We sell accessories to people who film themselves at a desk or in a small studio.
We want a phone mount that turns by itself to keep the user's face in the picture.

1. It works with any phone, with no app and no pairing.
2. It follows a person who walks at 1 m/s, 2 m away, all the way round and for as many turns as they like.
3. It takes phones 50 to 80 mm wide, up to 165 mm long, 11 mm thick in their case and 250 g.
4. The phone can be used upright or sideways, film with its front or rear camera, and be aimed from level to 45 degrees up.
5. It runs for 6 hours away from a socket, moving all the time. It charges by USB-C, 5 V and 1 A at most, and works meanwhile.
6. It stands on a desk without tipping, with the heaviest phone in any position and the surface 8 degrees out of level. It also fits a camera tripod with the 1/4-20 thread of ISO 1222.
7. Without a phone it is no taller than 220 mm, no wider than 115 mm and no heavier than 250 g.
8. It survives a hand that leans on its top with 30 N, also on a tripod, a 30 N press on any control, and a 50 N pull on whatever grips the phone.
9. It is used indoors, at 5 to 40 °C.
10. We plan 200,000 a year, at a factory cost of no more than 14 US dollars.
11. We have our own die casting, moulding, sheet metal, turning and milling shops, a plating and painting line and an electronics line. Regular suppliers cover extrusions, rubber, springs, headed parts, labels, glass, motors, cells and bearings.

## Design

**Turning without end**

No app means that the mount needs its own camera and processor. A person at 1 m/s and 2 m crosses the view at 0.5 rad/s, or 29 degrees a second. Endless turns decide the layout. If cell and motor sit in a fixed base and only an arm turns, power and camera signals must cross the joint, which means a slip ring or a stop. I put everything electric in the turning body and leave only a plain disc standing still. The camera then turns with the phone, so the processor only has to keep the face in the middle, and the motor needs no encoder.

The cost aim allows one motor. A driven tilt would have to hold a 250 g phone in its case about 24 mm from its axis, 0.06 N m, which is twice what the cheapest geared stepper gives on a cell. So pan is driven, and tilt and roll are set by hand.

The motor is a 24 mm can, 1:64, rated 0.04 N m at 5 V, so about 0.03 at 3.7 V. I run it at 42 degrees a second. Phone and body have an inertia of about 0.0012 kg m², and reaching speed in 0.1 s takes 0.009 N m. Grease drag adds about 0.005. That is half of what the motor has on a level desk.

Logic and motor draw 0.355 A. Six hours need 2.1 Ah, so one 18650 cell of 2,200 mAh just does it when new. The cell stands upright behind the motor, and the two side by side set the 52 mm body. The cell's 69 mm length sets most of its height. The main board stands above the motor, and the switch board lies under the top with the USB-C socket at the rear.

**A heavy phone on a light stand**

A 250 g phone weighs more than the mount. I put the arm at the back of the body, so that the phone's middle plane is only 1.6 mm in front of the pan axis. For the rear camera the clamp tips over backwards, and the phone then hangs 43 mm behind the axis. The foot is a ring 100 mm across with its rubber pad right at the rim, out to 49 mm. The 250 g limit leaves only about 30 g for ballast, so a flat steel ring of 28 g is glued into a pocket under the foot. It takes the place of some ABS and adds 25 g. All mass together is then centred about 26 mm back and 118 mm up, and the stand tips at atan((49 − 26)/118), about 11 degrees.

The foot's stud screws into the same 1/4-20 nut that takes a tripod. Six pockets under the base disc give fingertips a hold for tightening it.

The tilt axis is 169 mm up. With the jaws fully open, the lower one reaches 50 mm below the axis and still clears the sloping top by more than 6 mm.

A clamp that is pushed backwards gives way at its hinge, so the push ends up on the arm's top. On a tripod, 30 N there makes 30 × 150 = 4.5 N m at the pan bearing. A bush would add friction and wobble, so I take a thin ball bearing, 25 × 32 × 4. The disc's rim runs 0.25 mm from the lower shell's skirt and floor. A hard push closes that gap and the rim takes over. Damping grease in the gap also stops the body from coasting.

The arm is one moulding with the upper shell, because a joint at its root would have to carry the largest bending moment. Above the flare that moment is 30 × 54 = 1,620 N mm. The ribbed section has a modulus of roughly 55 mm³, so the stress is about 30 MPa, where ABS yields near 40. A metal arm would be stronger, but adds mass and cost. I keep ABS for this push and put it first on the test list; the pull on a jaw asks for more.

**Three settings by hand**

*Tilt.* The swivel's fork straddles a barrel on the arm. Two disc springs of 119 N, side by side in force, squeeze two nylon washers of 2.8 mm mean radius. At a friction of 0.22 that gives 2 × 238 × 2.8 × 0.22 = 290 N mm, against 60 for a centred phone and about 85 for a long one slid up in the jaws.

*Roll.* Users want exactly upright or exactly level. Two sprung balls drop into four dimples at 10.5 mm radius with 45 degree flanks: 2 × 4.4 N × 10.5 = 92 N mm pulls the clamp home. A wave washer takes out the play.

*Grip.* Each jaw rides on two steel rods with a spring on each. A screw clamp would hold harder but takes two hands. At about 0.2 N/mm a spring, a jaw grips with 4 N on a 50 mm phone and 12 N fully open. The rods of the two jaws are staggered so that they pass each other in a clamp only 41 mm square. When shut, the rod heads stand out through the end wall into pockets in the opposite jaw. The rubber pads have a groove for a bare phone's edge and ears that hook over one in a case.

**Pieces that close on each other**

At 200,000 a year moulds pay for themselves, so every rigid plastic piece is injection moulded. Most are ABS; the swivel, top inlay and arm cover are PC-ABS, the drive hub is acetal and the light pipes are PC. Walls get 0.5 to 1 degree of draft, and the body is widest at the chrome ring so that both shells release from there. Gate scars get 0.4 mm of room wherever they would meet a close fit.

Moulded seats are not accurate enough for a thin bearing, so 18 crush ribs centre each ring, and screws clamp it. The hub is pressed on the motor's flats and screwed to the base disc. This coupling is rigid, so more crush ribs keep the motor's shaft in line with the bearing.

The stud and guide rods are headed, the tripod nut is turned, the steel ring is stamped and zinc plated, and the jaw and back pads are rubber mouldings. Bought in are motor, cell, camera, bearing, connectors, switches, washers, balls and screws.

The wires are short: five from the motor, three from the cell, eight between the boards and a flat cable from the camera. All unplug.

Motor, frame, main board, camera and cell are built up on the motor plate and lowered into the lower shell, which already holds the bearing. Screws from below clamp the outer ring, then the base disc goes on. The chrome ring follows, the link is plugged while the upper shell hangs above on the cable's slack, and two top screws close the body. Button, arm cover and top inlay go on next, then the finished clamp, and the foot last. For service, the inlay, caps and pads peel off to reach the screws.

**Against the brief**

- No app: camera and processor are on board; tracking is to be tested.
- Speed: 42 degrees a second against 29, endless; torque to be tested. With the phone turned back on an 8 degree slope, the off-centre weight adds 0.017 N m, and 0.009 + 0.005 + 0.017 = 0.031 is over the motor's 0.03. It must be started more slowly: over 0.3 s the sum is 0.025.
- Phones: met for size. The lips open to 82.4 mm, the seats close to 44 mm, and there is room for 12 mm thickness. The jaws are not linked, so a 250 g phone held sideways settles about 3 mm. One that heavy and only 50 mm wide would bring the top jaw to its stop, where the lower one's 5 N still carry it. Upright, friction alone holds it: 2.5 N on 2 × 4 N needs a coefficient of 0.31 from the pads, to be tested.
- Upright use: partly missed. A phone longer than about 118 mm must be slid up in the jaws to clear the body, by 24 mm at 165 mm length. A tilt axis 24 mm higher would cure this, but makes the mount 221 mm tall and stresses the arm to 30 × 78 / 55 = 43 MPa. Is sliding acceptable to you?
- Aim: met for the front camera, which also reaches about 7 degrees down. Missed for the rear camera: the clamp stops at 183 degrees, where that camera looks only 3 degrees up. Both limits are a price of the close arm. To aim the rear camera higher, the phone goes in with its screen to the pad, as the leaflet must show, which gives it the same 45 degrees; false touches have to be tested.
- Run time: 2.2 / 0.355 = 6.2 hours with a new cell; to be tested. There is little reserve for ageing or cold, so a cell of the same size with 2,600 mAh must replace it: 2.6 / 0.355 = 7.3 hours.
- Charging: partly missed. Tracking and charging together take 0.95 A at most, within the limit, but the socket turns with the body, so a plugged-in cable winds up and rules out turn after turn. With a plug in, the processor unwinds after one turn either way, losing the face for about 9 seconds. Is that enough for you? It must count the turns by a sensor that faces the base disc, since a stall or a hand that slips the motor's clutch falsifies a count of steps. The kind of sensor, its place so near the motor's magnets and its wires to the main board still have to be worked out. The charger gets 0.44 A, so a full charge takes at least 5 hours, or about 6 with the 2,600 mAh cell.
- Tipping: to be tested. It is about 11 degrees against 8 with the phone centred in the jaws. A phone slid up by 24 mm and leant back hangs 53 mm behind the axis, and without the steel ring the stand would then tip at about 7.5. The ring's 25 g centre all mass about 31 mm back and 118 mm up: atan((49 − 31)/118) is about 8.7 degrees. A thick case and the estimated masses can use up that lead, so the loaded stand must still be tried on an 8 degree slope.
- Tripod thread: met.
- Size: met, 197 mm tall with the jaws shut against 220, and 100 mm across against 115. Tipping the clamp back and rolling it part way raises this to 213 mm tall or 115 mm deep at worst.
- Mass: to be weighed. It is about 245 g with the steel ring, which leaves only 5 g for the turn sensor, the larger cell, a stronger arm and errors in the estimate.
- Hand loads: to be tested, the arm first. The 50 N pull is missed on paper: with the clamp leant back and the body held, a jaw pulled to the rear bends the arm with 50 × 54 / 55 = 49 MPa, above yield. The arm needs a deeper section or a stronger plastic. Under a hard press, the button's wings land on the shell 0.35 mm after the switch has closed, which limits how far the board bends.
- Temperature: to be tested; the grease must stay below 5 Pa s at 5 °C. At 40 °C, some 3 W of heat in the closed body on USB may take the cell past about 45 °C, where charging must stop; that rise has to be worked out.
- Cost: not costed; all pieces must be priced against 14 dollars before release. One motor, no encoder, a standard cell and ABS serve it; the steel ring and the turn sensor add to it.

The model that follows doesn't have the turn sensor yet. This holds up its release, because without a true count of turns a wound-up cable can bring the stand down with the phone. The arm, the cell and the pricing also hold up the release. The rear camera waits only for its touch test.

design.py (build123d, millimetres) builds the pieces and their assembly, and ends with product, the parts list, where each made piece names the folder of its shop programs. Its other words: bodies: what moves as one, the first standing still; joins: how the copies of a body hold; joints: a tree, each at 0 in the pose drawn; after: joints that move first; holds_by: the pair that keeps a setting, or hand, or load; loose: taken away before the rest moves; stops: copies that meet at the end of a range; followers: pushed along until they touch; springs: their two ends; cables: drawn only; order: each copy with the way it comes from, and how far; show: about six seconds of the product at work; yearly: how many are made in a year; spec: the ratings, loads, sizes and flows of such a product; drives: what moves each axis; tools: tool points with their payload. Part 1 of 3:

FILE: design.py
"""Auto face-tracking phone mount: a motor pans the whole body on its base disc; tilt, roll and jaws are set by hand."""
import math

from build123d import *


DRAFT = 0.5  # polished walls
LEAN = math.tan(math.radians(DRAFT))
CORE_DRAFT = 0.7  # hidden walls and core pins
CORE_LEAN = math.tan(math.radians(CORE_DRAFT))
SCAR_W, SCAR_H = 4, 0.4  # room for a gate's scar, over the play of a close fit
SIDES = (1, -1)
UP = (Align.CENTER, Align.CENTER, Align.MIN)
DOWN = (Align.CENTER, Align.CENTER, Align.MAX)

# Thread-forming screws 2 x 6 and their bosses
SCREW_D, SCREW_L = 2, 6
PILOT_D, CLEAR_D, BOSS_D = 1.6, 2.3, 4.2
WELL_D, WELL_BOSS_D = 4.2, 6.6
RIB_T = 1.2
STOUT_D, STOUT_CLEAR_D, STOUT_WELL_D = 2.6, 2.9, 5.3  # the screws of hub and motor
DRAW, PLATE_DRAW = 0.2, 0.1  # left open under the bosses of hub and motor plate, so that their screws clamp the bearing's rings

# Foot
FOOT_R, FOOT_BORE_R, FOOT_CREASE_R = 50, 37, 41.5
FOOT_Z, FOOT_RIM_Z, FOOT_RING_Z = 0.5, 2.8, 4.5
WEIGHT_R, WEIGHT_BORE_R, WEIGHT_T = 45.2, 38.4, 2  # the steel ring adds 25 g, so that it stands at 8 degrees with a long phone slid up and leant back
BRIDGE_W, BRIDGE_R, BRIDGE_Z, BRIDGE_T = 24.5, 27, 8.5, 3
STUD_BOSS_R, STUD_BOSS_Z = 6, 3.5
PAD_T = 1
FOOT_PAD_R, FOOT_PAD_BORE_R = 49, 45.5  # out at the rim, so that with the steel ring it stands up to about 11 degrees with a centred 250 g phone turned back
TRIPOD_D, TRIPOD_PITCH = 6.35, 1.27  # tripod thread 1/4-20 UNC, ISO 1222
STUD_Z, STUD_AF, STUD_HEAD_H, STUD_NECK_D, STUD_L = 4.8, 8, 2.4, 5.5, 10.6

# Pan bearing 6705, ISO 15; screws clamp each ring between two shoulders
BEARING_BORE, BEARING_D, BEARING_W, BEARING_Z = 25, 32, 4, 16.5
BEARING_TOP = BEARING_Z + BEARING_W
SHOULDER_R, LEDGE_R = 13.5, 15
BEARING_PRESS, SEAT_RELIEF, CRUSH_RIBS, CRUSH_RIB_R, CRUSH_RIB_H = 0.09, 0.12, 18, 0.6, 2.6  # crush ribs centre both rings
CRUSH_LEAD = 0.5
PILOT_PRESS, PILOT_RIBS, COLLAR_RIBS = 0.07, 6, 3  # crush ribs on hub, spigot and collar keep the motor's shaft in line with the bearing

# Base disc, tripod nut and drive hub
DISC_R, DISC_Z, DISC_T, DISC_RIM_T, DISC_EDGE = 23.5, 9, 2, 1.25, 1.2
RIM_PLAY = 0.25  # filled with light silicone damping grease, 5 Pa s at most at 5 C: the rim stops the body coasting, and takes a hard push off the bearing
GRIPS, GRIP_R0, GRIP_R1, GRIP_Z, GRIP_RIB, DECK_Z = 6, 13.9, 21.3, 11.5, 1.5, 12.9  # fingertips hold the disc here to tighten the stud
BASE_PAD_R, BASE_PAD_BORE_R = 12.5, 5
NUT_D, NUT_L, NUT_GROOVE_D, NUT_GROOVE_W, NUT_CHAMFER = 9.5, 6.5, 8.3, 1.5, 0.3
NUT_BOSS_R, NUT_BOSS_Z = 6.7, DISC_Z + NUT_L
JOURNAL_BORE_R, JOURNAL_TOP_Z = 11.1, 19.8
HUB_SCREW_R, HUB_SCREW_Z, HUB_SCREW_L = 8.5, 13.8, 8
HUB_Z, HUB_PILOT_Z, HUB_T, HUB_SLEEVE_D, HUB_TOP_Z, HUB_PLAY = 16, 17.7, 1.6, 8, 23.7, 0.1
FLATS_PRESS, FLATS_LEAD = 0.08, 0.6  # the hub is tight on the flats of the motor's shaft
KEY_W, KEY_ROOT_W, KEY_TIP_W, KEY_PLAY = 1.6, 2, 1, 0.15

# Shells
BODY_R, BODY_Z, WALL, EDGE_BLEND = 26, 10.2, 1.5, 0.5
RING_Z, RING_H, RING_SLEEVE_H, RING_BORE_R = 65.5, 2, 2.5, 23.35
RING_WINDOW_W, RING_SCALLOP_R, RING_SCALLOP_Y = 16.4, 15, 9.3  # they let the ring pass over camera and cell
UPPER_Z = RING_Z + RING_H
FLOOR_Z, FLOOR_TOP_Z, SEAT_R, SEAT_TOP_Z, SEAT_MOUTH_R = 15, 16.8, 17.7, 22.1, 16.2
SHELL_KEY_X = 23.5  # the ribs that clock motor plate, chrome ring and upper shell
TOP_Z, TOP_SLOPE, TOP_R, TOP_BEVEL, TOP_T = 109.8, 10, 20.7, 24, 2.6
INLAY_R, INLAY_T, INLAY_BACK_Y, INLAY_GAP = 20.1, 1, 16.5, 0.1
BUTTON_D, BUTTON_Y, BUTTON_PROUD, BUTTON_DISH, BUTTON_PLAY, BUTTON_TRAVEL = 10, -14.1, 0.2, 0.3, 0.1, 0.25
BUTTON_Z, WING_X, WING_W, WING_Z = 101.5, 6.2, 2.4, 104.6
TAIL_Z, TAIL_W, TAIL_SLEEVE_Y = 99.6, 4, BUTTON_Y + 3.4  # skirt and sleeve reach down behind the switch, so that the cap can't cock
BUTTON_SLACK = 0.35  # above the wings, and below them once the switch has closed
WING_STOP_Z = WING_Z - BUTTON_TRAVEL - BUTTON_SLACK
WING_END_X = WING_X - SCAR_H  # the wings end short in their slot, which leaves room for the gate's scar
LENS_Z, LENS_HOLE_D = 86, 4.2
BEZEL_W, BEZEL_H, BEZEL_RIM, BEZEL_Y, BEZEL_END_R, BEZEL_CORNER_R, BEZEL_GRIP = 17.5, 24, 1.8, -27.2, 10, 5, 12
PEG_D, PEG_Z, PEG_HEAD_D, PEG_HEAD_H = 1.2, 11.25, 2.2, 0.6
SURROUND_Y, SURROUND_BACK_Y, DISH_R, DISH_STEP_R, DISH_STEP_Y, DISH_FLOOR_Y = -26.8, -23.4, 8, 5.5, -25.1, -24.6
FLARE_R, FLARE_Y = 3.2, -23.8  # the lens hole opens wider than the camera's 105 degrees
WINDOW_R, WINDOW_W = 8.3, 13.8
LIGHT_Z, LIGHT_D, LIGHT_L, PIPE_D = 100.3, 1.4, 5.8, 2
PIPE_NECK = WALL + 0.05
PORT_W, PORT_H, PORT_SIDE_X, RESET_D = 9.3, 3.5, 8, 1.2  # for a USB Type-C receptacle
PORT_WALL = 1.1  # thinned from inside for the switch board's tab

# Arm and tilt hinge
ARM_Y, ARM_HALF, ARM_ROOT_Z, ARM_FLARE = 18.2, 10.9, 111.4, 4
ARM_RIM, ARM_LEDGE, ARM_BACK_T, ARM_COVER_T, ARM_FILLET, ARM_BAYS = 1, 1.6, 2, 1.2, 1.7, 4
ARM_COLUMNS, ARM_RIB_T, GUSSET_XS, GUSSET_Z = 5, 1.4, (-8.2, 0, 8.2), 101.2
HINGE_Y, HINGE_Z, KNUCKLE_R, KNUCKLE_HALF = 20.7, 169, 5, 10.5
ARM_TOP_Z = HINGE_Z - KNUCKLE_R - 0.5
BARREL_R, BARREL_HALF, HINGE_BORE_D = 4.85, 3.5, 3.2
FRICTION_D, FRICTION_T, FRICTION_SINK, FORK_LEAD = 8, 1, 0.5, 0.5
FRICTION_X = BARREL_HALF - FRICTION_SINK
LUG_X = FRICTION_X + FRICTION_T
SNUG = 0.1  # washers and nut are pressed into their seats, and stay there while the hinge is joined
CAP_D, CAP_T, CAP_PLAY = 7.8, 1, 0.08
NUT_SEAT_X, HEAD_SEAT_X, HEAD_BORE_D, HINGE_NUT_AF, HINGE_SCREW_L = 5.9, 5.8, 6.4, 5.5, 16
SEAT_WASHER_T, DISC_SPRING_T, DISC_SPRING_H, DISC_SPRINGS = 0.5, 0.3, 0.34, 2
TILT_DOWN, TILT_BACK = -9, 183

# Swivel and clamp; heights h count forward from the clamp's back
CLAMP_Y, CLAMP_W, CLAMP_H, CLAMP_WALL, CLAMP_BACK_T = 12.5, 41, 9.8, 1.2, 1.3
SWIVEL_D, SWIVEL_T = 26, 3
SCOOP_DEPTH, SCOOP_REACH = 2, 9.5
BACK_PAD_H, COVER_T = 10.3, 1.2
COVER_H, COVER_W = BACK_PAD_H - PAD_T, CLAMP_W - 2 * CLAMP_WALL - 0.15
COVER_END_Y = COVER_W / 2 - SCAR_H  # under the back pad the cover ends short, which leaves room for the gate's scar
SPIGOT_D, BUSH_R, BUSH_H, SHIM_T, WAVE_T, WAVE_H = 8, 7.7, 3.6, 0.2, 0.15, 0.6
SPIGOT_H = BUSH_H + SHIM_T + WAVE_H
KEEPER_D, KEEPER_T, KEEPER_KEY_D, KEEPER_KEY_AF = 14, 0.8, 6, 4.3
COVER_SCREW_X, COVER_SCREW_Y, COVER_BOSS_H, COVER_SCREW_H = 5.6, 15.6, 6.2, 7.5
BALL_D, CLICK_R, CLICK_SINK, CLICK_FLANK = 2.5, 10.5, 0.6, 45
BALL_H = BALL_D / 2 - CLICK_SINK
CLICK_WIRE, CLICK_SPRING_D, CLICK_COILS, CLICK_FREE = 0.35, 2.4, 8, 8.5
CLICK_SPRING_H = BALL_H + math.sqrt((BALL_D / 2) ** 2 - (CLICK_SPRING_D / 2 - CLICK_WIRE) ** 2)
CLICK_SPRING_L = COVER_H - COVER_T - CLICK_SPRING_H

# Jaws, rods and springs
ROD_D, ROD_H, ROD_XS = 2, 3.2, (15.2, -10.2)
ROD_L, ROD_HEAD_D, ROD_HEAD_H, ROD_SEAT, ROD_PRESS = 45.5, 3.8, 2, 5, 0.03
CHANNEL_H, CHANNEL_X0, CHANNEL_X1 = 5, 7.2, 18.3
ANVIL_D, HEAD_POCKET = 2, 1.8  # through each jaw, a pin backs the heads of the other jaw's rods while that one is pressed on
JAW_OPEN, JAW_TRAVEL = 10.5, 22.5  # each jaw: 44 between the seats when shut, 82.4 between the lips fully open, for phones of 50 to 82
JAW_Y = CLAMP_W / 2 + JAW_OPEN
JAW_R, JAW_FLAT_X, JAW_HIGH, JAW_WALL = 8.8, 12, 7.3, 1.9
JAW_BACK_H, JAW_BLOCK_H, JAW_FRONT_H, JAW_PAD_FRONT_H = 0.3, 5.9, 23, 23.5
GROOVE_Y, GROOVE_H, GROOVE_W, GROOVE_V_DEPTH, GROOVE_V_W, GROOVE_V_H = 1.5, 14.05, 7.9, 1.4, 5, 14.8
LIP_Y, LIP_NOTCH_R, RIBS, RIB_GROOVE, RIB_H = -1.8, 1.3, 4, 0.9, 0.55
CASE_T, CASE_Y, LIP_RAMP = 12, -0.5, 1.2
SPRING_WIRE, SPRING_D, SPRING_COILS, SPRING_FREE = 0.35, 3.1, 37, 47
ROD_HEAD_Y = JAW_Y + ROD_SEAT - ROD_L  # the head's underside
ROD_STOP_Y = ROD_HEAD_Y + JAW_TRAVEL - JAW_OPEN
SPRING_L = CLAMP_W / 2 - CLAMP_WALL - ROD_HEAD_Y
PHONE_L, PHONE_W, PHONE_T, PHONE_R = 134, 2 * (JAW_Y + GROOVE_Y), 7.5, 8.5

# Chassis
PLATE_R, PLATE_Z, PLATE_TOP_Z, PLATE_SCREW_R, PLATE_RIB_Z, MOTOR_Z = 23.8, 22.6, 24, 20, 27, 28
PLATE_FLAT_X = PLATE_R - SCAR_H  # a flat on the rim keeps the gate's scar off the shell
FRAME_Y, FRAME_T, FRAME_TOP_Z, POST_X, POST_Z, POST_TOP_Z = 2.7, 1.6, 92, 17.5, 27.4, 104.8
POST_DRAW, POST_PILOT = 0.4, 0.8  # the posts end short in their sockets, so that the top screws clamp the chrome ring
POST_SEAT_Z = POST_TOP_Z + POST_DRAW
FRAME_SCREW_Z, TOP_SCREW_Z = 26, 106.6
MOTOR_D, MOTOR_H, MOTOR_OFFSET, MOTOR_EAR_X, MOTOR_EAR_T = 24, 19, 8, 15.5, 0.8
MOTOR_EAR_HOLE_D, MOTOR_SCREW_L, COIL_OHMS = 3.2, 6, 30
MOTOR_BOSS_D, MOTOR_BOX_Y, SHAFT_D, SHAFT_L, SHAFT_AF, SHAFT_FLAT_L = 9, 22.6, 5, 10, 3, 6
COLLAR_END_Y, COLLAR_END_DRAFT, COLLAR_GRIP_Z = 3.6, 5, MOTOR_Z - CRUSH_LEAD  # the collar reaches far enough round the motor's boss for three ribs
CELL_D, CELL_L, CELL_Y = 18.5, 69, 14.5  # 18650 with its protection board
CRADLE_ZS, TAPE_W, TAPE_Z0, TAPE_Z1, TAPE_T, TAPE_Y = (65, 78), 12, 27, 63, 1, 4.35  # the foam tape runs on down between motor and cell
HOOD_Z, HOOD_T, HOOD_R, HOOD_CHEEK, CELL_PAD_D, CELL_PAD_T = 94, 1.4, 22.8, 6, 14, 1.5  # the hood stops the cell, and keeps the switch board off it
CAMERA_W, CAMERA_Y, CAMERA_BASE_H, CAMERA_H, POCKET_DEPTH = 8.5, -15.6, 4.5, 7.5, 3

# Boards; places are (x, z) on the main board and (x, y) on the switch board
MAIN_W, MAIN_H, MAIN_T, MAIN_Y, MAIN_Z, MAIN_NOTCH_W, MAIN_NOTCH_Z = 41, 42, 1, -2, 71, 13.4, 79.6
MAIN_SCREWS, MAIN_RESTS = ((-13.4, 88.7), (13.4, 53.5)), ((-13.4, 68), (13.4, 72))
MOTOR_SOCKET, LINK_SOCKET, CELL_SOCKET, CAMERA_SOCKET = (-15, 53.5), (-13.2, 82.5), (13.2, 85), (0, 75.2)
SWITCH_R, SWITCH_T, SWITCH_Z, SWITCH_TAB_W, SWITCH_TAB_Y, SWITCH_TAB_R = 21.2, 0.8, 96, 13, 24.1, 24.5
SWITCH_TOP_Z = SWITCH_Z + SWITCH_T
BOARD_HOLE_D, TAIL_ROOM = 2.2, 2.5  # behind the main board: 1.3 of solder tail, and air
POST_CORE_Z = SWITCH_TOP_Z + SCREW_L + 1
SWITCH_SCREWS, SWITCH_LINK_SOCKET, POST_NOTCH_W = ((10.5, -10), (-13.2, 10.6)), (-12.4, -8), 5.6
USB_W, USB_H, USB_L, USB_MOUTH_Y = 8.94, 3.16, 6.8, 25.3  # USB Type-C receptacle GCT USB4125, mouth 8.34 x 2.56
PORT_Z = SWITCH_TOP_Z + USB_H / 2
TACT_W, TACT_H, TACT_BODY_H, TACT_KNOB_D = 6, 5, 3.5, 3.5
WAY_PITCH, SOCKET_T, SOCKET_H, PLUGGED_H, PLUG_GRIP = 1.25, 3.2, 4.2, 5.7, 0.05
CELL_WAYS, MOTOR_WAYS, LINK_WAYS = 3, 5, 8
FLEX_SOCKET_W, FLEX_SOCKET_T, FLEX_SOCKET_H = 15.4, 4, 4.2


def skin_r(z):
    """The body is widest at the chrome ring; each shell leans in from there by its draft"""
    return BODY_R - abs(z - (RING_Z if z <= RING_Z else UPPER_Z)) * LEAN


def top_z(y):
    return TOP_Z + y * math.tan(math.radians(TOP_SLOPE))


def arm_half(z):
    return ARM_HALF - (z - ARM_ROOT_Z) * LEAN


def polar(r, angles):
    return [(r * math.cos(math.radians(a)), r * math.sin(math.radians(a))) for a in angles]


def level(z):
    return Plane.XY.offset(z)


def upright(y):
    """A plane across the body at y, with x and z as its axes, that faces the front."""
    return Plane.XZ.offset(-y)


def top_plane(below=0.0):
    slope = math.radians(TOP_SLOPE)
    return Plane((0, 0, TOP_Z - below), x_dir=(1, 0, 0), z_dir=(0, -math.sin(slope), math.cos(slope)))


def skin(inset=0.0, z0=UPPER_Z, z1=HINGE_Z):
    """The cone of the upper shell and its arm."""
    r = skin_r(z1) - inset
    return Solid.make_cone(r + (z1 - z0) * LEAN, r, z1 - z0, level(z0))


def crown(flat=0.0, bevel=0.0):
    """All that lies under the sloping top and its bevel, each lowered by so much."""
    slope = math.tan(math.radians(TOP_BEVEL))
    r = TOP_R + (flat - bevel) / slope
    return Solid.make_cone(r + 60 / slope, r, 60, top_plane(flat).offset(-60)).rotate(Axis(top_plane(flat).origin, top_plane().z_dir), 90)


def scoop(side, below=0.0):
    """The hollow along one side of the clamp's face, lowered by so much."""
    r = ((CLAMP_W / 2) ** 2 + SCOOP_DEPTH**2) / (2 * SCOOP_DEPTH)
    along = Vector(side * SCOOP_REACH, 0, -SCOOP_DEPTH).normalized()
    centre = Vector(side * CLAMP_W / 2, 0, CLAMP_H - SCOOP_DEPTH - below) + Vector(side * SCOOP_DEPTH, 0, SCOOP_REACH).normalized() * r
    return Solid.make_cylinder(r, 60, Plane(centre - along * 20, x_dir=(0, 1, 0), z_dir=along))


def clamp_face(h, width):
    """A block that is topped by the clamp's scooped face at height h."""
    block = Solid.make_box(width, width, h + 20, Plane((-width / 2, -width / 2, -20)))
    return block.cut(*(scoop(s, CLAMP_H - h) for s in SIDES))


def bezel_outline(inset=0.0):
    with BuildSketch() as outline:
        Rectangle(BEZEL_W - 2 * inset, BEZEL_H - 2 * BEZEL_END_R)
        with Locations(*[(0, s * (BEZEL_H / 2 - BEZEL_END_R)) for s in SIDES]):
            Circle(BEZEL_END_R - inset)
        Rectangle(BEZEL_W - 2 * inset, 2 * BEZEL_H, mode=Mode.INTERSECT)
        fillet(outline.vertices().filter_by(lambda v: abs(v.Y) > BEZEL_H / 4), BEZEL_CORNER_R - inset)
    return outline.sketch.moved(Pos(0, LENS_Z))


def jaw_outline(r, rim_y=0.0):
    """The jaw seen from the front: a flat U with corners of radius r, cut off at rim_y."""
    centre_y = JAW_HIGH - JAW_R
    with BuildSketch() as outline:
        with Locations((0, centre_y)):
            SlotCenterToCenter(2 * JAW_FLAT_X, 2 * r)
            Rectangle(2 * (JAW_FLAT_X + r), 2 * JAW_R, align=(Align.CENTER, Align.MAX))
        with Locations((0, rim_y)):
            Rectangle(2 * CLAMP_W, 2 * JAW_R, align=(Align.CENTER, Align.MIN), mode=Mode.INTERSECT)
    return outline.sketch


def cored(d, depth):
    """A hole with draft that rises from its mouth at z = 0 and is d wide half way in."""
    return Solid.make_cone(d / 2 + CORE_LEAN * depth / 2, d / 2 - CORE_LEAN * depth / 2, depth)


def double_d(d, across):
    with BuildSketch() as outline:
        Circle(d / 2)
        Rectangle(d + 1, across, mode=Mode.INTERSECT)
    return outline.sketch


FLIP = Rot(180, 0, 0)
HUB_SCREWS = polar(HUB_SCREW_R, (90, 210, 330))
PLATE_SCREWS = polar(PLATE_SCREW_R, (30, 150, 195, 270, 345))  # each of the frame's posts stands between two
MOTOR_EARS = [(s * MOTOR_EAR_X, -MOTOR_OFFSET) for s in SIDES]
POSTS = [(s * POST_X, FRAME_Y) for s in SIDES]
COVER_SCREWS = [(s * COVER_SCREW_X, t * COVER_SCREW_Y) for s in SIDES for t in SIDES]
CLICKS = [(0, s * CLICK_R) for s in SIDES]
ARM_COVER_TOP_Z = ARM_TOP_Z - ARM_RIM - 0.2
CHARGE_LIGHT_Y = math.sqrt((skin_r(PORT_Z) - WALL) ** 2 - (PORT_SIDE_X + PIPE_D / 2) ** 2) + PIPE_NECK


# ---------------------------------------------------------------- what stands still

def make_foot_stud():
    with BuildPart() as stud:
        with BuildSketch():
            RegularPolygon(STUD_AF / 2, 6, major_radius=False)
        extrude(amount=STUD_HEAD_H)
        Cylinder(STUD_NECK_D / 2, STUD_L, align=UP)
        with BuildSketch(level(BRIDGE_Z - STUD_Z)):
            Circle(TRIPOD_D / 2)  # 1/4-20 UNC
        extrude(amount=STUD_Z + STUD_L - BRIDGE_Z)
        chamfer(stud.edges().group_by(Axis.Z)[-1], 0.6)
    return stud.part


def foot_windows():
    with BuildPart() as windows:
        with BuildSketch() as outline:
            Circle(FOOT_BORE_R)
            Rectangle(2 * FOOT_R, BRIDGE_W, mode=Mode.SUBTRACT)
            fillet(outline.vertices().filter_by(lambda v: abs(v.Y) < BRIDGE_W), 2.5)
        extrude(amount=BRIDGE_Z + 1, taper=-1)
    return windows.part


def make_foot():
    knee_r, under_z = FOOT_BORE_R - 0.5, BRIDGE_Z - BRIDGE_T
    with BuildPart() as foot:
        with BuildSketch(Plane.XZ) as section:
            Polygon((0, BRIDGE_Z), (0, STUD_BOSS_Z), (STUD_BOSS_R - 0.4, STUD_BOSS_Z), (STUD_BOSS_R, under_z), (BRIDGE_R + 0.4, under_z), (knee_r, FOOT_Z), (FOOT_R, FOOT_Z),
                    (FOOT_R - 0.1, FOOT_RIM_Z), (FOOT_CREASE_R, FOOT_RING_Z), (knee_r, FOOT_RING_Z), (BRIDGE_R, BRIDGE_Z), align=None)
            chamfer(section.vertices().filter_by(lambda v: abs(v.Y - FOOT_RIM_Z) < 0.01), 0.4)
        revolve(axis=Axis.Z)
        add(foot_windows(), mode=Mode.SUBTRACT)
        windows = foot.faces().filter_by(lambda f: 0 < f.normal_at().Z < 0.1 and max(math.hypot(v.X, v.Y) for v in f.vertices()) < FOOT_CREASE_R)
        tops = foot.faces().filter_by(lambda f: f.normal_at().Z > 0.5)
        chamfer([edge for edge in windows.edges() if edge in tops.edges()], EDGE_BLEND)
        with BuildSketch():
            Circle(FOOT_PAD_R + 0.2)
            Circle(FOOT_PAD_BORE_R - 0.2, mode=Mode.SUBTRACT)
        extrude(amount=PAD_T, mode=Mode.SUBTRACT)
        with BuildSketch(Plane.XZ):  # the pocket for the steel ring opens into the pad's
            Polygon((WEIGHT_BORE_R - 0.13, 0), (WEIGHT_R + 0.2, 0), (WEIGHT_R + 0.17, FOOT_Z + WEIGHT_T), (WEIGHT_BORE_R - 0.1, FOOT_Z + WEIGHT_T), align=None)
        revolve(axis=Axis.Z, mode=Mode.SUBTRACT)
        add(make_foot_stud().moved(Pos(0, 0, STUD_Z)), mode=Mode.SUBTRACT)
    return foot.part


def make_foot_pad():
    with BuildPart() as pad:
        with BuildSketch():
            Circle(FOOT_PAD_R)
            Circle(FOOT_PAD_BORE_R, mode=Mode.SUBTRACT)
        extrude(amount=PAD_T)
    return pad.part


def make_foot_weight():
    return ring(2 * WEIGHT_R, 2 * WEIGHT_BORE_R, WEIGHT_T)


def make_tripod_nut():
    r, land = NUT_D / 2, (NUT_L - NUT_GROOVE_W) / 2
    with BuildPart() as nut:
        with BuildSketch(Plane.XZ):  # the bore is 1/4-20 UNC; both lands are knurled
            Polygon((TRIPOD_D / 2, NUT_CHAMFER), (TRIPOD_D / 2 + NUT_CHAMFER, 0), (r, 0), (r, land), (NUT_GROOVE_D / 2, land), (NUT_GROOVE_D / 2, NUT_L - land), (r, NUT_L - land),
                    (r, NUT_L), (TRIPOD_D / 2, NUT_L), align=None)
        revolve(axis=Axis.Z)
    return nut.part


def grip_pockets():
    with BuildPart() as pockets:
        with BuildSketch(level(DISC_Z)) as outline:
            Circle(GRIP_R1)
            Circle(GRIP_R0, mode=Mode.SUBTRACT)
            with PolarLocations(GRIP_R1, GRIPS):
                Rectangle(GRIP_R1, GRIP_RIB, mode=Mode.SUBTRACT)
            fillet(outline.vertices(), 1.5)
        extrude(amount=GRIP_Z - DISC_Z, taper=1)
    return pockets.part


def crush_ribs(r, root=level(BEARING_Z), high=CRUSH_RIB_H, count=CRUSH_RIBS, start=90 / CRUSH_RIBS):
    """Round ribs with a lead-in, whose middles stand on a circle of radius r in the plane root."""
    with BuildPart() as ribs:
        with Locations(root.offset(high)):
            with PolarLocations(r, count, start_angle=start):
                Cylinder(CRUSH_RIB_R, high, align=DOWN)
                Cone(CRUSH_RIB_R, CRUSH_RIB_R / 2, CRUSH_LEAD, align=UP)
    return ribs.part


def make_base_disc():
    floor_z, pad_z, rim_z, r = DISC_Z + DISC_T, BRIDGE_Z + PAD_T, FLOOR_Z - RIM_PLAY, BEARING_BORE / 2 - SEAT_RELIEF
    with BuildPart() as disc:
        with BuildSketch(Plane.XZ):  # the rim runs inside the skirt of the lower shell; the journal carries the bearing
            Polygon((NUT_GROOVE_D / 2 - 0.2, pad_z), (BASE_PAD_R + 0.2, pad_z), (BASE_PAD_R + 0.2, DISC_Z), (DISC_R - DISC_EDGE, DISC_Z), (DISC_R, DISC_Z + DISC_EDGE),
                    (DISC_R - 0.05, rim_z - 0.3), (DISC_R - 0.35, rim_z), (DISC_R - DISC_RIM_T + 0.05, rim_z), (DISC_R - DISC_RIM_T, DECK_Z), (SHOULDER_R + 0.65, DECK_Z),
                    (SHOULDER_R + 0.05, DECK_Z + 0.6), (SHOULDER_R, BEARING_Z), (r, BEARING_Z), (r - 0.04, JOURNAL_TOP_Z - 0.2), (r - 0.3, JOURNAL_TOP_Z), (JOURNAL_BORE_R + 0.3, JOURNAL_TOP_Z),
                    (JOURNAL_BORE_R, JOURNAL_TOP_Z - 0.3), (JOURNAL_BORE_R - 0.08, floor_z), (NUT_BOSS_R + 0.05, floor_z), (NUT_BOSS_R, NUT_BOSS_Z - 0.4), (NUT_BOSS_R - 0.4, NUT_BOSS_Z),
                    (NUT_GROOVE_D / 2 - 0.2, NUT_BOSS_Z), align=None)
        revolve(axis=Axis.Z)
        add(crush_ribs((BEARING_BORE + BEARING_PRESS) / 2 - CRUSH_RIB_R))
        with BuildSketch(level(floor_z)):  # the bosses also tie the nut to the journal
            with Locations(*HUB_SCREWS):
                Circle(STOUT_WELL_D / 2 + RIB_T + 0.1)
        extrude(amount=HUB_Z - DRAW - floor_z, taper=1)
        with BuildSketch(level(floor_z)):  # the key that clocks the hub
            with Locations((0, -JOURNAL_BORE_R)):
                Rectangle(KEY_W, KEY_ROOT_W + 0.2)
        extrude(amount=JOURNAL_TOP_Z - 0.4 - floor_z, taper=CORE_DRAFT)
        add(grip_pockets(), mode=Mode.SUBTRACT)
        with Locations(*[(x, y, pad_z) for x, y in HUB_SCREWS]):
            add(cored(STOUT_WELL_D, HUB_SCREW_Z - pad_z), mode=Mode.SUBTRACT)
        with Locations(*[(x, y, HUB_SCREW_Z) for x, y in HUB_SCREWS]):
            Cylinder(STOUT_CLEAR_D / 2, HUB_Z - HUB_SCREW_Z, align=UP, mode=Mode.SUBTRACT)
        add(make_tripod_nut().moved(Pos(0, 0, DISC_Z)), mode=Mode.SUBTRACT)
    return disc.part


def make_base_pad():
    with BuildPart() as pad:
        with BuildSketch():
            Circle(BASE_PAD_R)
            Circle(BASE_PAD_BORE_R, mode=Mode.SUBTRACT)
        extrude(amount=PAD_T)
    return pad.part


def make_drive_hub():
    flange_z, pilot_r = BEARING_TOP + HUB_T, JOURNAL_BORE_R - HUB_PLAY
    slot = double_d(SHAFT_D + 0.1, SHAFT_AF - FLATS_PRESS)
    with BuildPart() as hub:
        with BuildSketch(Plane.XZ):  # the flange clamps the bearing's inner ring, and the pilot enters the journal
            Polygon((0, BEARING_TOP), (pilot_r - 1.4, BEARING_TOP), (pilot_r - 1.35, HUB_PILOT_Z), (pilot_r - 0.4, HUB_PILOT_Z), (pilot_r - 0.03, HUB_PILOT_Z + 0.4), (pilot_r, BEARING_TOP),
                    (SHOULDER_R, BEARING_TOP), (SHOULDER_R - 0.05, flange_z), (0, flange_z), align=None)
        revolve(axis=Axis.Z)
        add(crush_ribs(JOURNAL_BORE_R + PILOT_PRESS / 2 - CRUSH_RIB_R, level(BEARING_TOP).rotated((180, 0, 0)), BEARING_TOP - HUB_PILOT_Z - CRUSH_LEAD, PILOT_RIBS, 0))
        with BuildSketch(level(BEARING_TOP).rotated((180, 0, 0))):
            with Locations(*[(x, -y) for x, y in HUB_SCREWS]):
                Circle(STOUT_D - 0.2)
        extrude(amount=BEARING_TOP - HUB_Z, taper=CORE_DRAFT)
        for z in (HUB_PILOT_Z, HUB_TOP_Z):  # the sleeve on the motor's shaft
            with BuildSketch(level(BEARING_TOP)):
                add(double_d(HUB_SLEEVE_D, HUB_SLEEVE_D - SHAFT_D + SHAFT_AF + 0.6))
            extrude(amount=z - BEARING_TOP, taper=1)
        with BuildSketch(level(HUB_PILOT_Z)):
            add(slot)
        extrude(amount=HUB_TOP_Z - HUB_PILOT_Z, mode=Mode.SUBTRACT)
        chamfer(hub.faces().sort_by(Axis.Z)[-1].inner_wires()[0].edges(), FLATS_LEAD)
        with Locations((0, -pilot_r, HUB_PILOT_Z)):
            Box(KEY_W + KEY_PLAY, 4, JOURNAL_TOP_Z - HUB_PILOT_Z, align=UP, mode=Mode.SUBTRACT)
        with Locations(*[(x, y, HUB_Z) for x, y in HUB_SCREWS]):
            add(cored(0.8 * STOUT_D, flange_z - HUB_Z), mode=Mode.SUBTRACT)
    return hub.part


# ---------------------------------------------------------------- the turning body

def make_lower_shell():
    bore_r, seat_r, skirt_r = BODY_R - WALL, BEARING_D / 2 + SEAT_RELIEF, DISC_R + RIM_PLAY - 0.05
    floor_r = skin_r(FLOOR_TOP_Z + 0.6) - WALL
    with BuildPart() as shell:
        with BuildSketch(Plane.XZ):
            Polygon((skin_r(BODY_Z) - EDGE_BLEND, BODY_Z), (skin_r(BODY_Z + EDGE_BLEND), BODY_Z + EDGE_BLEND), (BODY_R, RING_Z), (bore_r + 0.3, RING_Z), (bore_r, RING_Z - 0.3),
                    (floor_r, FLOOR_TOP_Z + 0.6), (floor_r - 0.6, FLOOR_TOP_Z), (SEAT_R, FLOOR_TOP_Z), (SEAT_R - 0.1, SEAT_TOP_Z), (SEAT_MOUTH_R + 0.4, SEAT_TOP_Z),
                    (SEAT_MOUTH_R, SEAT_TOP_Z - 0.4), (seat_r, BEARING_Z), (LEDGE_R + 0.05, BEARING_Z),
                    (LEDGE_R, FLOOR_Z + 0.7), (LEDGE_R + 0.05, FLOOR_Z), (skirt_r, FLOOR_Z), (skirt_r + 0.05, BODY_Z + 0.4), (skirt_r + 0.45, BODY_Z), align=None)
        revolve(axis=Axis.Z)
        add(crush_ribs((BEARING_D - BEARING_PRESS) / 2 + CRUSH_RIB_R))
        with BuildSketch(level(FLOOR_TOP_Z)):
            with PolarLocations((SEAT_R + floor_r) / 2, 6):
                Rectangle(floor_r - SEAT_R + 1, RIB_T)
        extrude(amount=4, taper=1)
        with BuildSketch(level(FLOOR_TOP_Z)):
            with Locations((SHELL_KEY_X - 0.55, 0)):
                Rectangle(2.4, KEY_ROOT_W, align=(Align.MIN, Align.CENTER))
        extrude(amount=RING_Z - 0.5 - FLOOR_TOP_Z, taper=CORE_DRAFT)
        with Locations(*[(x, y, FLOOR_Z) for x, y in PLATE_SCREWS]):
            Cylinder(CLEAR_D / 2, 2 * WALL, align=UP, mode=Mode.SUBTRACT)
    return shell.part


def make_motor_plate():
    spigot_r, pilot_r, boss_z = SEAT_MOUTH_R - 0.1, MOTOR_BOSS_D / 2 + 0.1, FLOOR_TOP_Z + PLATE_DRAW
    with BuildPart() as plate:
        with BuildSketch(Plane.XZ):  # the spigot enters the bearing's seat and clamps the outer ring; the collar centres the motor
            Polygon((pilot_r + 0.05, PLATE_Z), (LEDGE_R - 0.5, PLATE_Z), (LEDGE_R - 0.45, BEARING_TOP + 0.45), (LEDGE_R, BEARING_TOP), (spigot_r - 0.3, BEARING_TOP),
                    (spigot_r, BEARING_TOP + 0.3), (spigot_r, PLATE_Z), (PLATE_R - 0.4, PLATE_Z), (PLATE_R, PLATE_Z + 0.4), (PLATE_R, PLATE_TOP_Z), (pilot_r + 1.45, PLATE_TOP_Z),
                    (pilot_r + 1.4, MOTOR_Z), (pilot_r + 0.35, MOTOR_Z), (pilot_r, COLLAR_GRIP_Z), align=None)
        revolve(axis=Axis.Z)
        with BuildSketch(level(PLATE_TOP_Z)):  # the collar is open toward the cell
            with Locations((0, COLLAR_END_Y)):
                Rectangle(CELL_D, CELL_D, align=(Align.CENTER, Align.MIN))
        extrude(amount=MOTOR_Z - PLATE_TOP_Z, taper=-COLLAR_END_DRAFT, mode=Mode.SUBTRACT)
        add(crush_ribs((MOTOR_BOSS_D - PILOT_PRESS) / 2 + CRUSH_RIB_R, level(COLLAR_GRIP_Z - CRUSH_RIB_H), count=COLLAR_RIBS, start=-90))
        add(crush_ribs(SEAT_MOUTH_R + PILOT_PRESS / 2 - CRUSH_RIB_R, level(PLATE_Z).rotated((180, 0, 0)), PLATE_Z - BEARING_TOP - CRUSH_LEAD, PILOT_RIBS, 90))
        with BuildSketch(level(PLATE_Z).rotated((180, 0, 0))):
            with Locations(*[(x, -y) for x, y in PLATE_SCREWS]):
                Circle(BOSS_D / 2 + 0.1)
        extrude(amount=PLATE_Z - boss_z, taper=1)
        for places, d in ((MOTOR_EARS, 2 * STOUT_D + 0.3), (POSTS, WELL_BOSS_D + 0.3)):
            with BuildSketch(level(PLATE_TOP_Z)):
                with Locations(*places):
                    Circle(d / 2)
            extrude(amount=MOTOR_Z - PLATE_TOP_Z, taper=1)
        bosses = [PLATE_SCREWS[0], POSTS[0], PLATE_SCREWS[4], MOTOR_EARS[0], PLATE_SCREWS[3], MOTOR_EARS[1], PLATE_SCREWS[2], POSTS[1], PLATE_SCREWS[1]]
        for a, b in zip(bosses, bosses[1:]):  # ribs carry the pull of the frame's posts to the screws
            with BuildSketch(level(PLATE_TOP_Z)):
                SlotCenterPoint((Vector(a) + Vector(b)) / 2, a, RIB_T)
            extrude(amount=PLATE_RIB_Z - PLATE_TOP_Z, taper=1)
        with BuildSketch(level(PLATE_TOP_Z)):  # two kerbs round the cell's foot
            with Locations((0, CELL_Y)):
                Circle(CELL_D / 2 + 0.15 + RIB_T)
                Circle(CELL_D / 2 + 0.15, mode=Mode.SUBTRACT)
                Rectangle(2 * CELL_D, 6, align=(Align.CENTER, Align.MAX), mode=Mode.INTERSECT)
        extrude(amount=2.5)
        with Locations(*[(x, y, boss_z) for x, y in PLATE_SCREWS]):
            add(cored(PILOT_D, SCREW_L), mode=Mode.SUBTRACT)
        with Locations(*[Pos(x, y, MOTOR_Z) * FLIP for x, y in MOTOR_EARS]):
            add(cored(0.8 * STOUT_D, MOTOR_Z - PLATE_Z), mode=Mode.SUBTRACT)
        with Locations(*[(x, y, BEARING_TOP) for x, y in POSTS]):
            add(cored(WELL_D + 0.1, FRAME_SCREW_Z - BEARING_TOP), mode=Mode.SUBTRACT)
        with Locations(*[(x, y, POST_Z) for x, y in POSTS]):
            Cylinder(BOSS_D / 2 + 0.1, 1, align=UP, mode=Mode.SUBTRACT)
            Cylinder(CLEAR_D / 2, 2, align=DOWN, mode=Mode.SUBTRACT)
        with Locations((SHELL_KEY_X - 0.7, 0, PLATE_Z)):
            Box(2, KEY_ROOT_W + KEY_PLAY, 4, align=(Align.MIN, Align.CENTER, Align.CENTER), mode=Mode.SUBTRACT)
        split(bisect_by=Plane.YZ.offset(-PLATE_FLAT_X), keep=Keep.TOP)
    return plate.part


def cell_hood():
    """A roof over the cell, on two cheeks."""
    half, back_y = CELL_D / 2 + 0.15, FRAME_Y + FRAME_T / 2
    with BuildPart() as hood:
        with BuildSketch(upright(FRAME_Y).rotated((0, 0, 180))):
            with Locations((0, HOOD_Z - HOOD_CHEEK)):
                Rectangle(2 * (half + HOOD_T), HOOD_CHEEK + HOOD_T, align=(Align.CENTER, Align.MIN))
                Rectangle(2 * half, HOOD_CHEEK, align=(Align.CENTER, Align.MIN), mode=Mode.SUBTRACT)
        extrude(amount=HOOD_R - FRAME_Y, taper=DRAFT)
        Cylinder(HOOD_R, 2 * HOOD_Z, align=UP, mode=Mode.INTERSECT)
        with BuildSketch(upright(FRAME_Y)):
            with Locations((0, HOOD_Z + HOOD_T)):
                Rectangle(2 * (half + HOOD_T), HOOD_Z + HOOD_T - FRAME_TOP_Z + 1, align=(Align.CENTER, Align.MAX))
        extrude(amount=back_y - FRAME_Y, both=True, taper=DRAFT)
    return hood.part


def make_frame():
    front_y, back_y = FRAME_Y - FRAME_T / 2, FRAME_Y + FRAME_T / 2
    flange_z, arch_z, tube_w = (MOTOR_Z + FRAME_TOP_Z) / 2, MOTOR_Z + MOTOR_H + 1.5, CAMERA_W + 0.2 + 2 * RIB_T + 0.4
    with BuildPart() as frame:
        with BuildSketch(upright(FRAME_Y)):
            with Locations((0, flange_z)):
                Rectangle(2 * POST_X, FRAME_TOP_Z - MOTOR_Z)
            with Locations((0, MOTOR_Z)):  # the arch over the motor
                RectangleRounded(18, 2 * (arch_z - MOTOR_Z), 3, mode=Mode.SUBTRACT)
            with Locations(CELL_SOCKET):
                RectangleRounded(SOCKET_T + 1.6, 8, 1, mode=Mode.SUBTRACT)
        extrude(amount=FRAME_T / 2, both=True)
        with BuildSketch(upright(FRAME_Y)):  # edge flanges
            with Locations(*[(x, flange_z + 1) for x, _ in POSTS]):
                Rectangle(FRAME_T, FRAME_TOP_Z - MOTOR_Z - 2)
        extrude(amount=4, both=True, taper=1)
        with BuildSketch(upright(MAIN_Y + TAIL_ROOM)):  # notches for the solder tails of two sockets
            with Locations(*[(-POST_X, z) for _, z in (MOTOR_SOCKET, LINK_SOCKET)]):
                Rectangle(2 * FRAME_T, 5)
        extrude(amount=TAIL_ROOM, taper=-15, mode=Mode.SUBTRACT)
        add(cell_hood())
        with BuildSketch(upright(back_y).rotated((0, 0, 180))):  # the bed for the tape
            with Locations((0, arch_z + 0.5)):
                Rectangle(TAPE_W + 1, TAPE_Z1 - arch_z, align=(Align.CENTER, Align.MIN))
        extrude(amount=TAPE_Y - back_y, taper=1)
        with Locations(*[(x, y, POST_Z) for x, y in POSTS]):
            Cylinder(BOSS_D / 2, SCREW_L + 1, align=UP)
        with Locations(*[(x, y, POST_TOP_Z) for x, y in POSTS]):
            Cylinder(BOSS_D / 2, POST_TOP_Z - FRAME_TOP_Z + 2, align=DOWN)
        chamfer(frame.edges().group_by(Axis.Z)[-1], 0.3)
        with BuildSketch(upright(front_y)):
            with Locations(*MAIN_SCREWS):
                Circle(BOSS_D / 2 + 0.1)
            with Locations(*MAIN_RESTS):
                Circle(1.2)
        extrude(amount=front_y - MAIN_Y, taper=1)
        with BuildSketch(upright(front_y)):  # the tube that carries the camera
            with Locations((0, LENS_Z)):
                RectangleRounded(tube_w, tube_w, 1)
        extrude(amount=front_y - CAMERA_Y + POCKET_DEPTH, taper=DRAFT)
        with BuildSketch(upright(back_y)):
            with Locations((0, LENS_Z)):
                RectangleRounded(CAMERA_W + 0.2, CAMERA_W + 0.2, 0.6)
        extrude(amount=back_y - CAMERA_Y - WALL, taper=DRAFT, mode=Mode.SUBTRACT)
        with BuildSketch(upright(CAMERA_Y)):  # the pocket, open below for the flexible cable
            with Locations((0, LENS_Z)):
                Rectangle(CAMERA_W + 0.2, CAMERA_W + 0.2)
            with Locations((0, LENS_Z - CAMERA_W / 2)):
                Rectangle(CAMERA_W - 2, 4)
        extrude(amount=POCKET_DEPTH, mode=Mode.SUBTRACT)
        with BuildSketch(upright(back_y).rotated((0, 0, 180))):  # the cell's cradle
            with Locations(*[(0, z) for z in CRADLE_ZS]):
                Rectangle(CELL_D + 3, RIB_T + 0.2)
        extrude(amount=CELL_Y - back_y - 2, taper=1)
        with Locations((0, CELL_Y, CRADLE_ZS[0] - 1)):
            Cylinder(CELL_D / 2 + 0.05, CRADLE_ZS[1] - CRADLE_ZS[0] + 2, align=UP, mode=Mode.SUBTRACT)
        with BuildSketch(upright(back_y)):
            with Locations(*MAIN_SCREWS):
                Circle(PILOT_D / 2)
        extrude(amount=back_y - MAIN_Y, mode=Mode.SUBTRACT)
        with Locations(*[(x, y, POST_Z) for x, y in POSTS]):
            Cylinder(PILOT_D / 2, SCREW_L - 0.4, align=UP, mode=Mode.SUBTRACT)
        with Locations(*[(x, y, POST_TOP_Z) for x, y in POSTS]):
            Cylinder(PILOT_D / 2, SCREW_L + 0.4, align=DOWN, mode=Mode.SUBTRACT)
    return frame.part


def make_cell_tape():
    with BuildPart() as tape:
        with BuildSketch():
            RectangleRounded(TAPE_W, TAPE_Z1 - TAPE_Z0, 1)
        extrude(amount=TAPE_T)
    return tape.part


def make_cell_pad():
    with BuildPart() as pad:
        Cylinder(CELL_PAD_D / 2, CELL_PAD_T, align=UP)
    return pad.part


def make_chrome_ring():
    r, sleeve_r = skin_r(RING_Z) + 0.08, skin_r(UPPER_Z) - WALL - 0.1
    z0, z1 = RING_Z - RING_SLEEVE_H, UPPER_Z + RING_SLEEVE_H
    with BuildPart() as ring:
        with BuildSketch(Plane.XZ):  # the sleeve centres the two shells on each other
            Polygon((RING_BORE_R + 0.06, z0), (sleeve_r - 0.3, z0), (sleeve_r - 0.03, z0 + 0.4), (sleeve_r, RING_Z), (r, RING_Z), (r - 0.03, UPPER_Z), (sleeve_r, UPPER_Z),
                    (sleeve_r - 0.03, z1 - 0.4), (sleeve_r - 0.3, z1), (RING_BORE_R + 0.06, z1), (RING_BORE_R, RING_Z), align=None)
        revolve(axis=Axis.Z)
        with Locations((sleeve_r, 0, RING_Z - 0.2)):
            Box(4, KEY_TIP_W + 2 * KEY_PLAY, RING_SLEEVE_H, align=DOWN, mode=Mode.SUBTRACT)
        with Locations((sleeve_r, 0, UPPER_Z + 0.2)):
            Box(4, KEY_W + 2 * KEY_PLAY, RING_SLEEVE_H, align=UP, mode=Mode.SUBTRACT)
        for z, way in ((RING_Z, -1), (UPPER_Z, 1)):
            with BuildSketch(level(z)):
                Rectangle(RING_WINDOW_W, 2 * BODY_R)
            extrude(amount=way * RING_SLEEVE_H, taper=-1, mode=Mode.SUBTRACT)
        with Locations(*[(0, s * RING_SCALLOP_Y, RING_Z) for s in SIDES]):
            Cone(RING_SCALLOP_R, RING_SCALLOP_R + 0.04, RING_H, align=UP, mode=Mode.SUBTRACT)
    return ring.part


def arm_cover_outline(inset):
    z0, z1 = top_z(INLAY_BACK_Y) - 3, ARM_COVER_TOP_Z - inset
    with BuildSketch() as outline:
        Polygon(*[(s * (arm_half(z) - ARM_RIM - inset), z) for s, z in ((-1, z0), (1, z0), (1, z1), (-1, z1))], align=None)
    return outline.sketch


def arm_solid():
    """The arm as seen from the front, flared at its root, with the body's cone for its back."""
    flare_z = ARM_ROOT_Z + ARM_FLARE
    with BuildPart() as arm:
        with BuildSketch(upright(ARM_Y)):
            with BuildLine():
                Polyline((0, ARM_ROOT_Z - 3), (ARM_HALF + ARM_FLARE, ARM_ROOT_Z - 3), (ARM_HALF + ARM_FLARE, ARM_ROOT_Z))
                RadiusArc((ARM_HALF + ARM_FLARE, ARM_ROOT_Z), (arm_half(flare_z), flare_z), ARM_FLARE + 0.05)
                Polyline((arm_half(flare_z), flare_z), (arm_half(ARM_TOP_Z), ARM_TOP_Z - 0.1), (0, ARM_TOP_Z + 0.05))
                mirror(about=Plane.YZ)
            make_face()
        extrude(amount=-BODY_R)
        add(skin(), mode=Mode.INTERSECT)
        fillet(arm.edges().filter_by(lambda e: abs(e.center().X) > ARM_HALF / 2 and ARM_ROOT_Z + 0.1 < e.center().Z < ARM_TOP_Z - 1), EDGE_BLEND)
    return arm.part

def arm_bays():
    """The bays between the ribs that core the arm out from the front."""
    z0, z1 = top_z(ARM_Y) + 0.4, ARM_COVER_TOP_Z - ARM_LEDGE
    step, pitch = (z1 - z0 + RIB_T) / ARM_BAYS, (2 * (arm_half(z1) - ARM_RIM - ARM_LEDGE) + ARM_RIB_T) / ARM_COLUMNS
    with BuildPart() as bays:
        with BuildSketch(upright(ARM_Y).rotated((0, 0, 180))):
            for k in range(ARM_BAYS):
                with Locations(*[((i - (ARM_COLUMNS - 1) / 2) * pitch, z0 + (k + 0.5) * step - RIB_T / 2) for i in range(ARM_COLUMNS)]):
                    RectangleRounded(pitch - ARM_RIB_T, step - RIB_T, 0.6)
        extrude(amount=BODY_R - ARM_Y, taper=1)
        add(skin(ARM_BACK_T), mode=Mode.INTERSECT)
    return bays.part


def inlay_recess():
    with BuildPart() as recess:
        with BuildSketch(level(TOP_Z - 10)):
            Circle(INLAY_R + INLAY_GAP)
            with Locations((0, INLAY_BACK_Y)):
                Rectangle(2 * BODY_R, BODY_R, align=(Align.CENTER, Align.MIN), mode=Mode.SUBTRACT)
        extrude(amount=20)
        with BuildSketch(upright(ARM_Y + ARM_COVER_T)):
            add(arm_cover_outline(0))
        extrude(amount=ARM_Y + ARM_COVER_T - INLAY_BACK_Y + 1)
        split(bisect_by=top_plane(INLAY_T), keep=Keep.TOP)
    return recess.part


def shell_fittings():
    """What hangs from the ceiling of the upper shell."""
    sleeve_d = BUTTON_D + 2 * BUTTON_PLAY + 2 * RIB_T
    with BuildPart() as fittings:
        for places, d, z in ((POSTS, WELL_BOSS_D, POST_TOP_Z - POST_PILOT), (SWITCH_SCREWS, BOSS_D - 0.2, SWITCH_TOP_Z), ([(0, BUTTON_Y)], sleeve_d, TAIL_Z)):
            with Locations(*[(x, y, z) for x, y in places]):
                Cone(d / 2, d / 2 + 20 * LEAN, 20, align=UP)
        with Locations((0, TAIL_SLEEVE_Y, TAIL_Z)):  # in front, the sleeve ends above switch and light pipe
            Box(sleeve_d + 0.5, sleeve_d, BUTTON_Z - TAIL_Z, align=(Align.CENTER, Align.MAX, Align.MIN), mode=Mode.SUBTRACT)
        with BuildSketch(level(WING_STOP_Z - RIB_T)):
            with Locations((0, BUTTON_Y)):
                Rectangle(2 * (WING_X + RIB_T), WING_W + 2 * RIB_T + 2 * BUTTON_PLAY)
        extrude(amount=6)
        with BuildSketch(level(TOP_Z).rotated((180, 0, 0))):
            with Locations((SHELL_KEY_X - 0.4, 0)):
                Rectangle(2.1, KEY_W + 0.7, align=(Align.MIN, Align.CENTER))
        extrude(amount=TOP_Z - UPPER_Z - 0.5, taper=DRAFT)
        add(crown(2, 1), mode=Mode.INTERSECT)
    return fittings.part


def arm_gussets():
    """They lead the arm's bending into the ceiling and the wall."""
    with BuildPart() as gussets:
        with BuildSketch(level(GUSSET_Z)):
            with Locations(*[(x, -2) for x in GUSSET_XS]):
                Rectangle(RIB_T - 0.1, BODY_R + 2, align=(Align.CENTER, Align.MIN))
        extrude(amount=ARM_ROOT_Z + 1 - GUSSET_Z, taper=-CORE_DRAFT)
        split(bisect_by=Plane((0, ARM_Y - 2, GUSSET_Z), z_dir=(0, 0.4, 1)), keep=Keep.TOP)
        add(skin(WALL - 0.3) & crown(2, 1), mode=Mode.INTERSECT)
    return gussets.part


def tab_way():
    """The shallow way inside the back wall, up which the switch board's tab goes."""
    with BuildPart() as way:
        with BuildSketch(level(UPPER_Z)):
            Rectangle(SWITCH_TAB_W + 1.2, BODY_R + 1, align=(Align.CENTER, Align.MIN))
        extrude(amount=SWITCH_TOP_Z + 0.4 - UPPER_Z, taper=CORE_DRAFT)
        add(skin(PORT_WALL), mode=Mode.INTERSECT)
    return way.part


def hinge_barrel():
    """The barrel on its neck, which runs on from the arm's back; each face has a seat for its friction washer."""
    with BuildPart() as barrel:
        with BuildSketch(Plane.YZ):
            with Locations((ARM_Y, ARM_TOP_Z - 0.5)):
                Rectangle(BODY_R - ARM_Y, HINGE_Z - ARM_TOP_Z - 1, align=(Align.MIN, Align.MIN))
        extrude(amount=BARREL_HALF, both=True)
        add(skin(), mode=Mode.INTERSECT)
        with Locations(Location((0, HINGE_Y, HINGE_Z), (0, 90, 0))):
            Cylinder(BARREL_R, 2 * BARREL_HALF)
            Cylinder(HINGE_BORE_D / 2, 2 * BARREL_HALF, mode=Mode.SUBTRACT)
        with Locations(*[Location((s * FRICTION_X, HINGE_Y, HINGE_Z), (0, 90 * s, 0)) for s in SIDES]):
            Cylinder((FRICTION_D - SNUG) / 2, FRICTION_SINK, align=UP, mode=Mode.SUBTRACT)
            Cone(HINGE_BORE_D / 2 - 0.1, HINGE_BORE_D / 2 + 0.3, 0.4, align=DOWN, mode=Mode.SUBTRACT)
    return barrel.part


def make_upper_shell():
    with BuildPart() as shell:
        add(skin())
        add(crown(), mode=Mode.INTERSECT)
        fillet(shell.edges().filter_by(GeomType.BSPLINE), EDGE_BLEND)
        add(arm_solid())
        add(skin(WALL) & crown(TOP_T, WALL + 0.3), mode=Mode.SUBTRACT)
        add(tab_way(), mode=Mode.SUBTRACT)
        with Locations((0, 0, UPPER_Z)):  # lead-in for the chrome ring
            Cone(skin_r(UPPER_Z) - WALL + 0.3, skin_r(UPPER_Z) - WALL - 0.3, 0.6, align=UP, mode=Mode.SUBTRACT)
        add(shell_fittings())
        add(arm_gussets())
        add(hinge_barrel())
        add(inlay_recess(), mode=Mode.SUBTRACT)
        add(arm_bays(), mode=Mode.SUBTRACT)
        with Locations(*[(x, y, TOP_SCREW_Z) for x, y in POSTS]):
            Cone(WELL_D / 2, WELL_D / 2 + 0.1, 5, align=UP, mode=Mode.SUBTRACT)
            Cylinder(CLEAR_D / 2, 3, align=DOWN, mode=Mode.SUBTRACT)
        with Locations(*[(x, y, POST_SEAT_Z) for x, y in POSTS]):  # sockets for the frame's posts
            Cone(BOSS_D / 2 + 0.2, BOSS_D / 2 + 0.05, POST_DRAW + POST_PILOT, align=DOWN, mode=Mode.SUBTRACT)
        with Locations(*[(x, y, SWITCH_TOP_Z) for x, y in SWITCH_SCREWS]):
            add(cored(PILOT_D, SCREW_L), mode=Mode.SUBTRACT)
        with Locations(*[(x, y, POST_CORE_Z) for x, y in SWITCH_SCREWS]):  # the rest of each boss is cored from under the inlay
            Cone(1, 1.2, 10, align=UP, mode=Mode.SUBTRACT)
        with Locations((0, BUTTON_Y, TAIL_Z)):
            Cone(BUTTON_D / 2 + BUTTON_PLAY - 0.04, BUTTON_D / 2 + BUTTON_PLAY + 0.04, 9, align=UP, mode=Mode.SUBTRACT)
        with Locations((0, BUTTON_Y, WING_STOP_Z)):
            Box(2 * (WING_X + BUTTON_PLAY), WING_W + 2 * BUTTON_PLAY, 5, align=UP, mode=Mode.SUBTRACT)
        with BuildSketch(upright(SURROUND_BACK_Y + 1)):  # camera window, peg holes and status light
            with Locations((0, LENS_Z)):
                Circle(WINDOW_R)
                Rectangle(WINDOW_W, BEZEL_H, mode=Mode.INTERSECT)
            with Locations(*[(0, LENS_Z + s * PEG_Z) for s in SIDES]):
                Circle(PEG_D / 2 + 0.08)
            with Locations((0, LIGHT_Z)):
                Circle(LIGHT_D / 2)
        extrude(amount=5, mode=Mode.SUBTRACT)
        with BuildSketch(upright(BODY_R)):  # charging port, charge light, and the hole through which a pin presses the side-acting reset switch
            with Locations((0, PORT_Z)):
                SlotOverall(PORT_W, PORT_H)
            with Locations((PORT_SIDE_X, PORT_Z)):
                Circle(LIGHT_D / 2)
            with Locations((-PORT_SIDE_X, PORT_Z)):
                Circle(RESET_D / 2)
        extrude(amount=5, mode=Mode.SUBTRACT)
    return shell.part


def make_top_inlay():
    with BuildPart() as inlay:
        with BuildSketch(level(TOP_Z - 10)):
            Circle(INLAY_R)
            with Locations((0, INLAY_BACK_Y - INLAY_GAP)):
                Rectangle(2 * BODY_R, BODY_R, align=(Align.CENTER, Align.MIN), mode=Mode.SUBTRACT)
            with Locations((0, BUTTON_Y)):
                Circle(BUTTON_D / 2 + BUTTON_PLAY + INLAY_GAP, mode=Mode.SUBTRACT)
        extrude(amount=20)
        split(bisect_by=top_plane(), keep=Keep.BOTTOM)
        split(bisect_by=top_plane(INLAY_T), keep=Keep.TOP)
    return inlay.part


def make_arm_cover():
    back_y, fillet_z = ARM_Y + ARM_COVER_T, top_z(ARM_Y) + ARM_FILLET
    with BuildPart() as cover:
        with BuildSketch(Plane.YZ):  # its foot sweeps into the top inlay
            with BuildLine():
                Polyline((ARM_Y, fillet_z), (ARM_Y, ARM_TOP_Z), (back_y, ARM_TOP_Z), (back_y, top_z(back_y) - INLAY_T), (INLAY_BACK_Y, top_z(INLAY_BACK_Y) - INLAY_T), (INLAY_BACK_Y, top_z(INLAY_BACK_Y)))
                TangentArc((ARM_Y, fillet_z), (INLAY_BACK_Y, top_z(INLAY_BACK_Y)), tangent=(0, -1))
            make_face()
        extrude(amount=ARM_HALF, both=True)
        with BuildSketch(upright(back_y)):
            add(arm_cover_outline(INLAY_GAP))
        extrude(amount=5, mode=Mode.INTERSECT)
        with Locations((0, INLAY_BACK_Y, top_z(INLAY_BACK_Y) - INLAY_T)):  # room for the gate's scar on the top inlay
            Box(SCAR_W, 2 * SCAR_H, 1.3, mode=Mode.SUBTRACT)
    return cover.part


def button_hollow():
    with BuildPart() as hollow:
        with Locations((0, BUTTON_Y, TAIL_Z)):
            Cone(BUTTON_D / 2 - RIB_T + 0.08, BUTTON_D / 2 - RIB_T - 0.02, 9, align=UP)
        split(bisect_by=top_plane(RIB_T + BUTTON_DISH - BUTTON_PROUD), keep=Keep.BOTTOM)
    return hollow.part
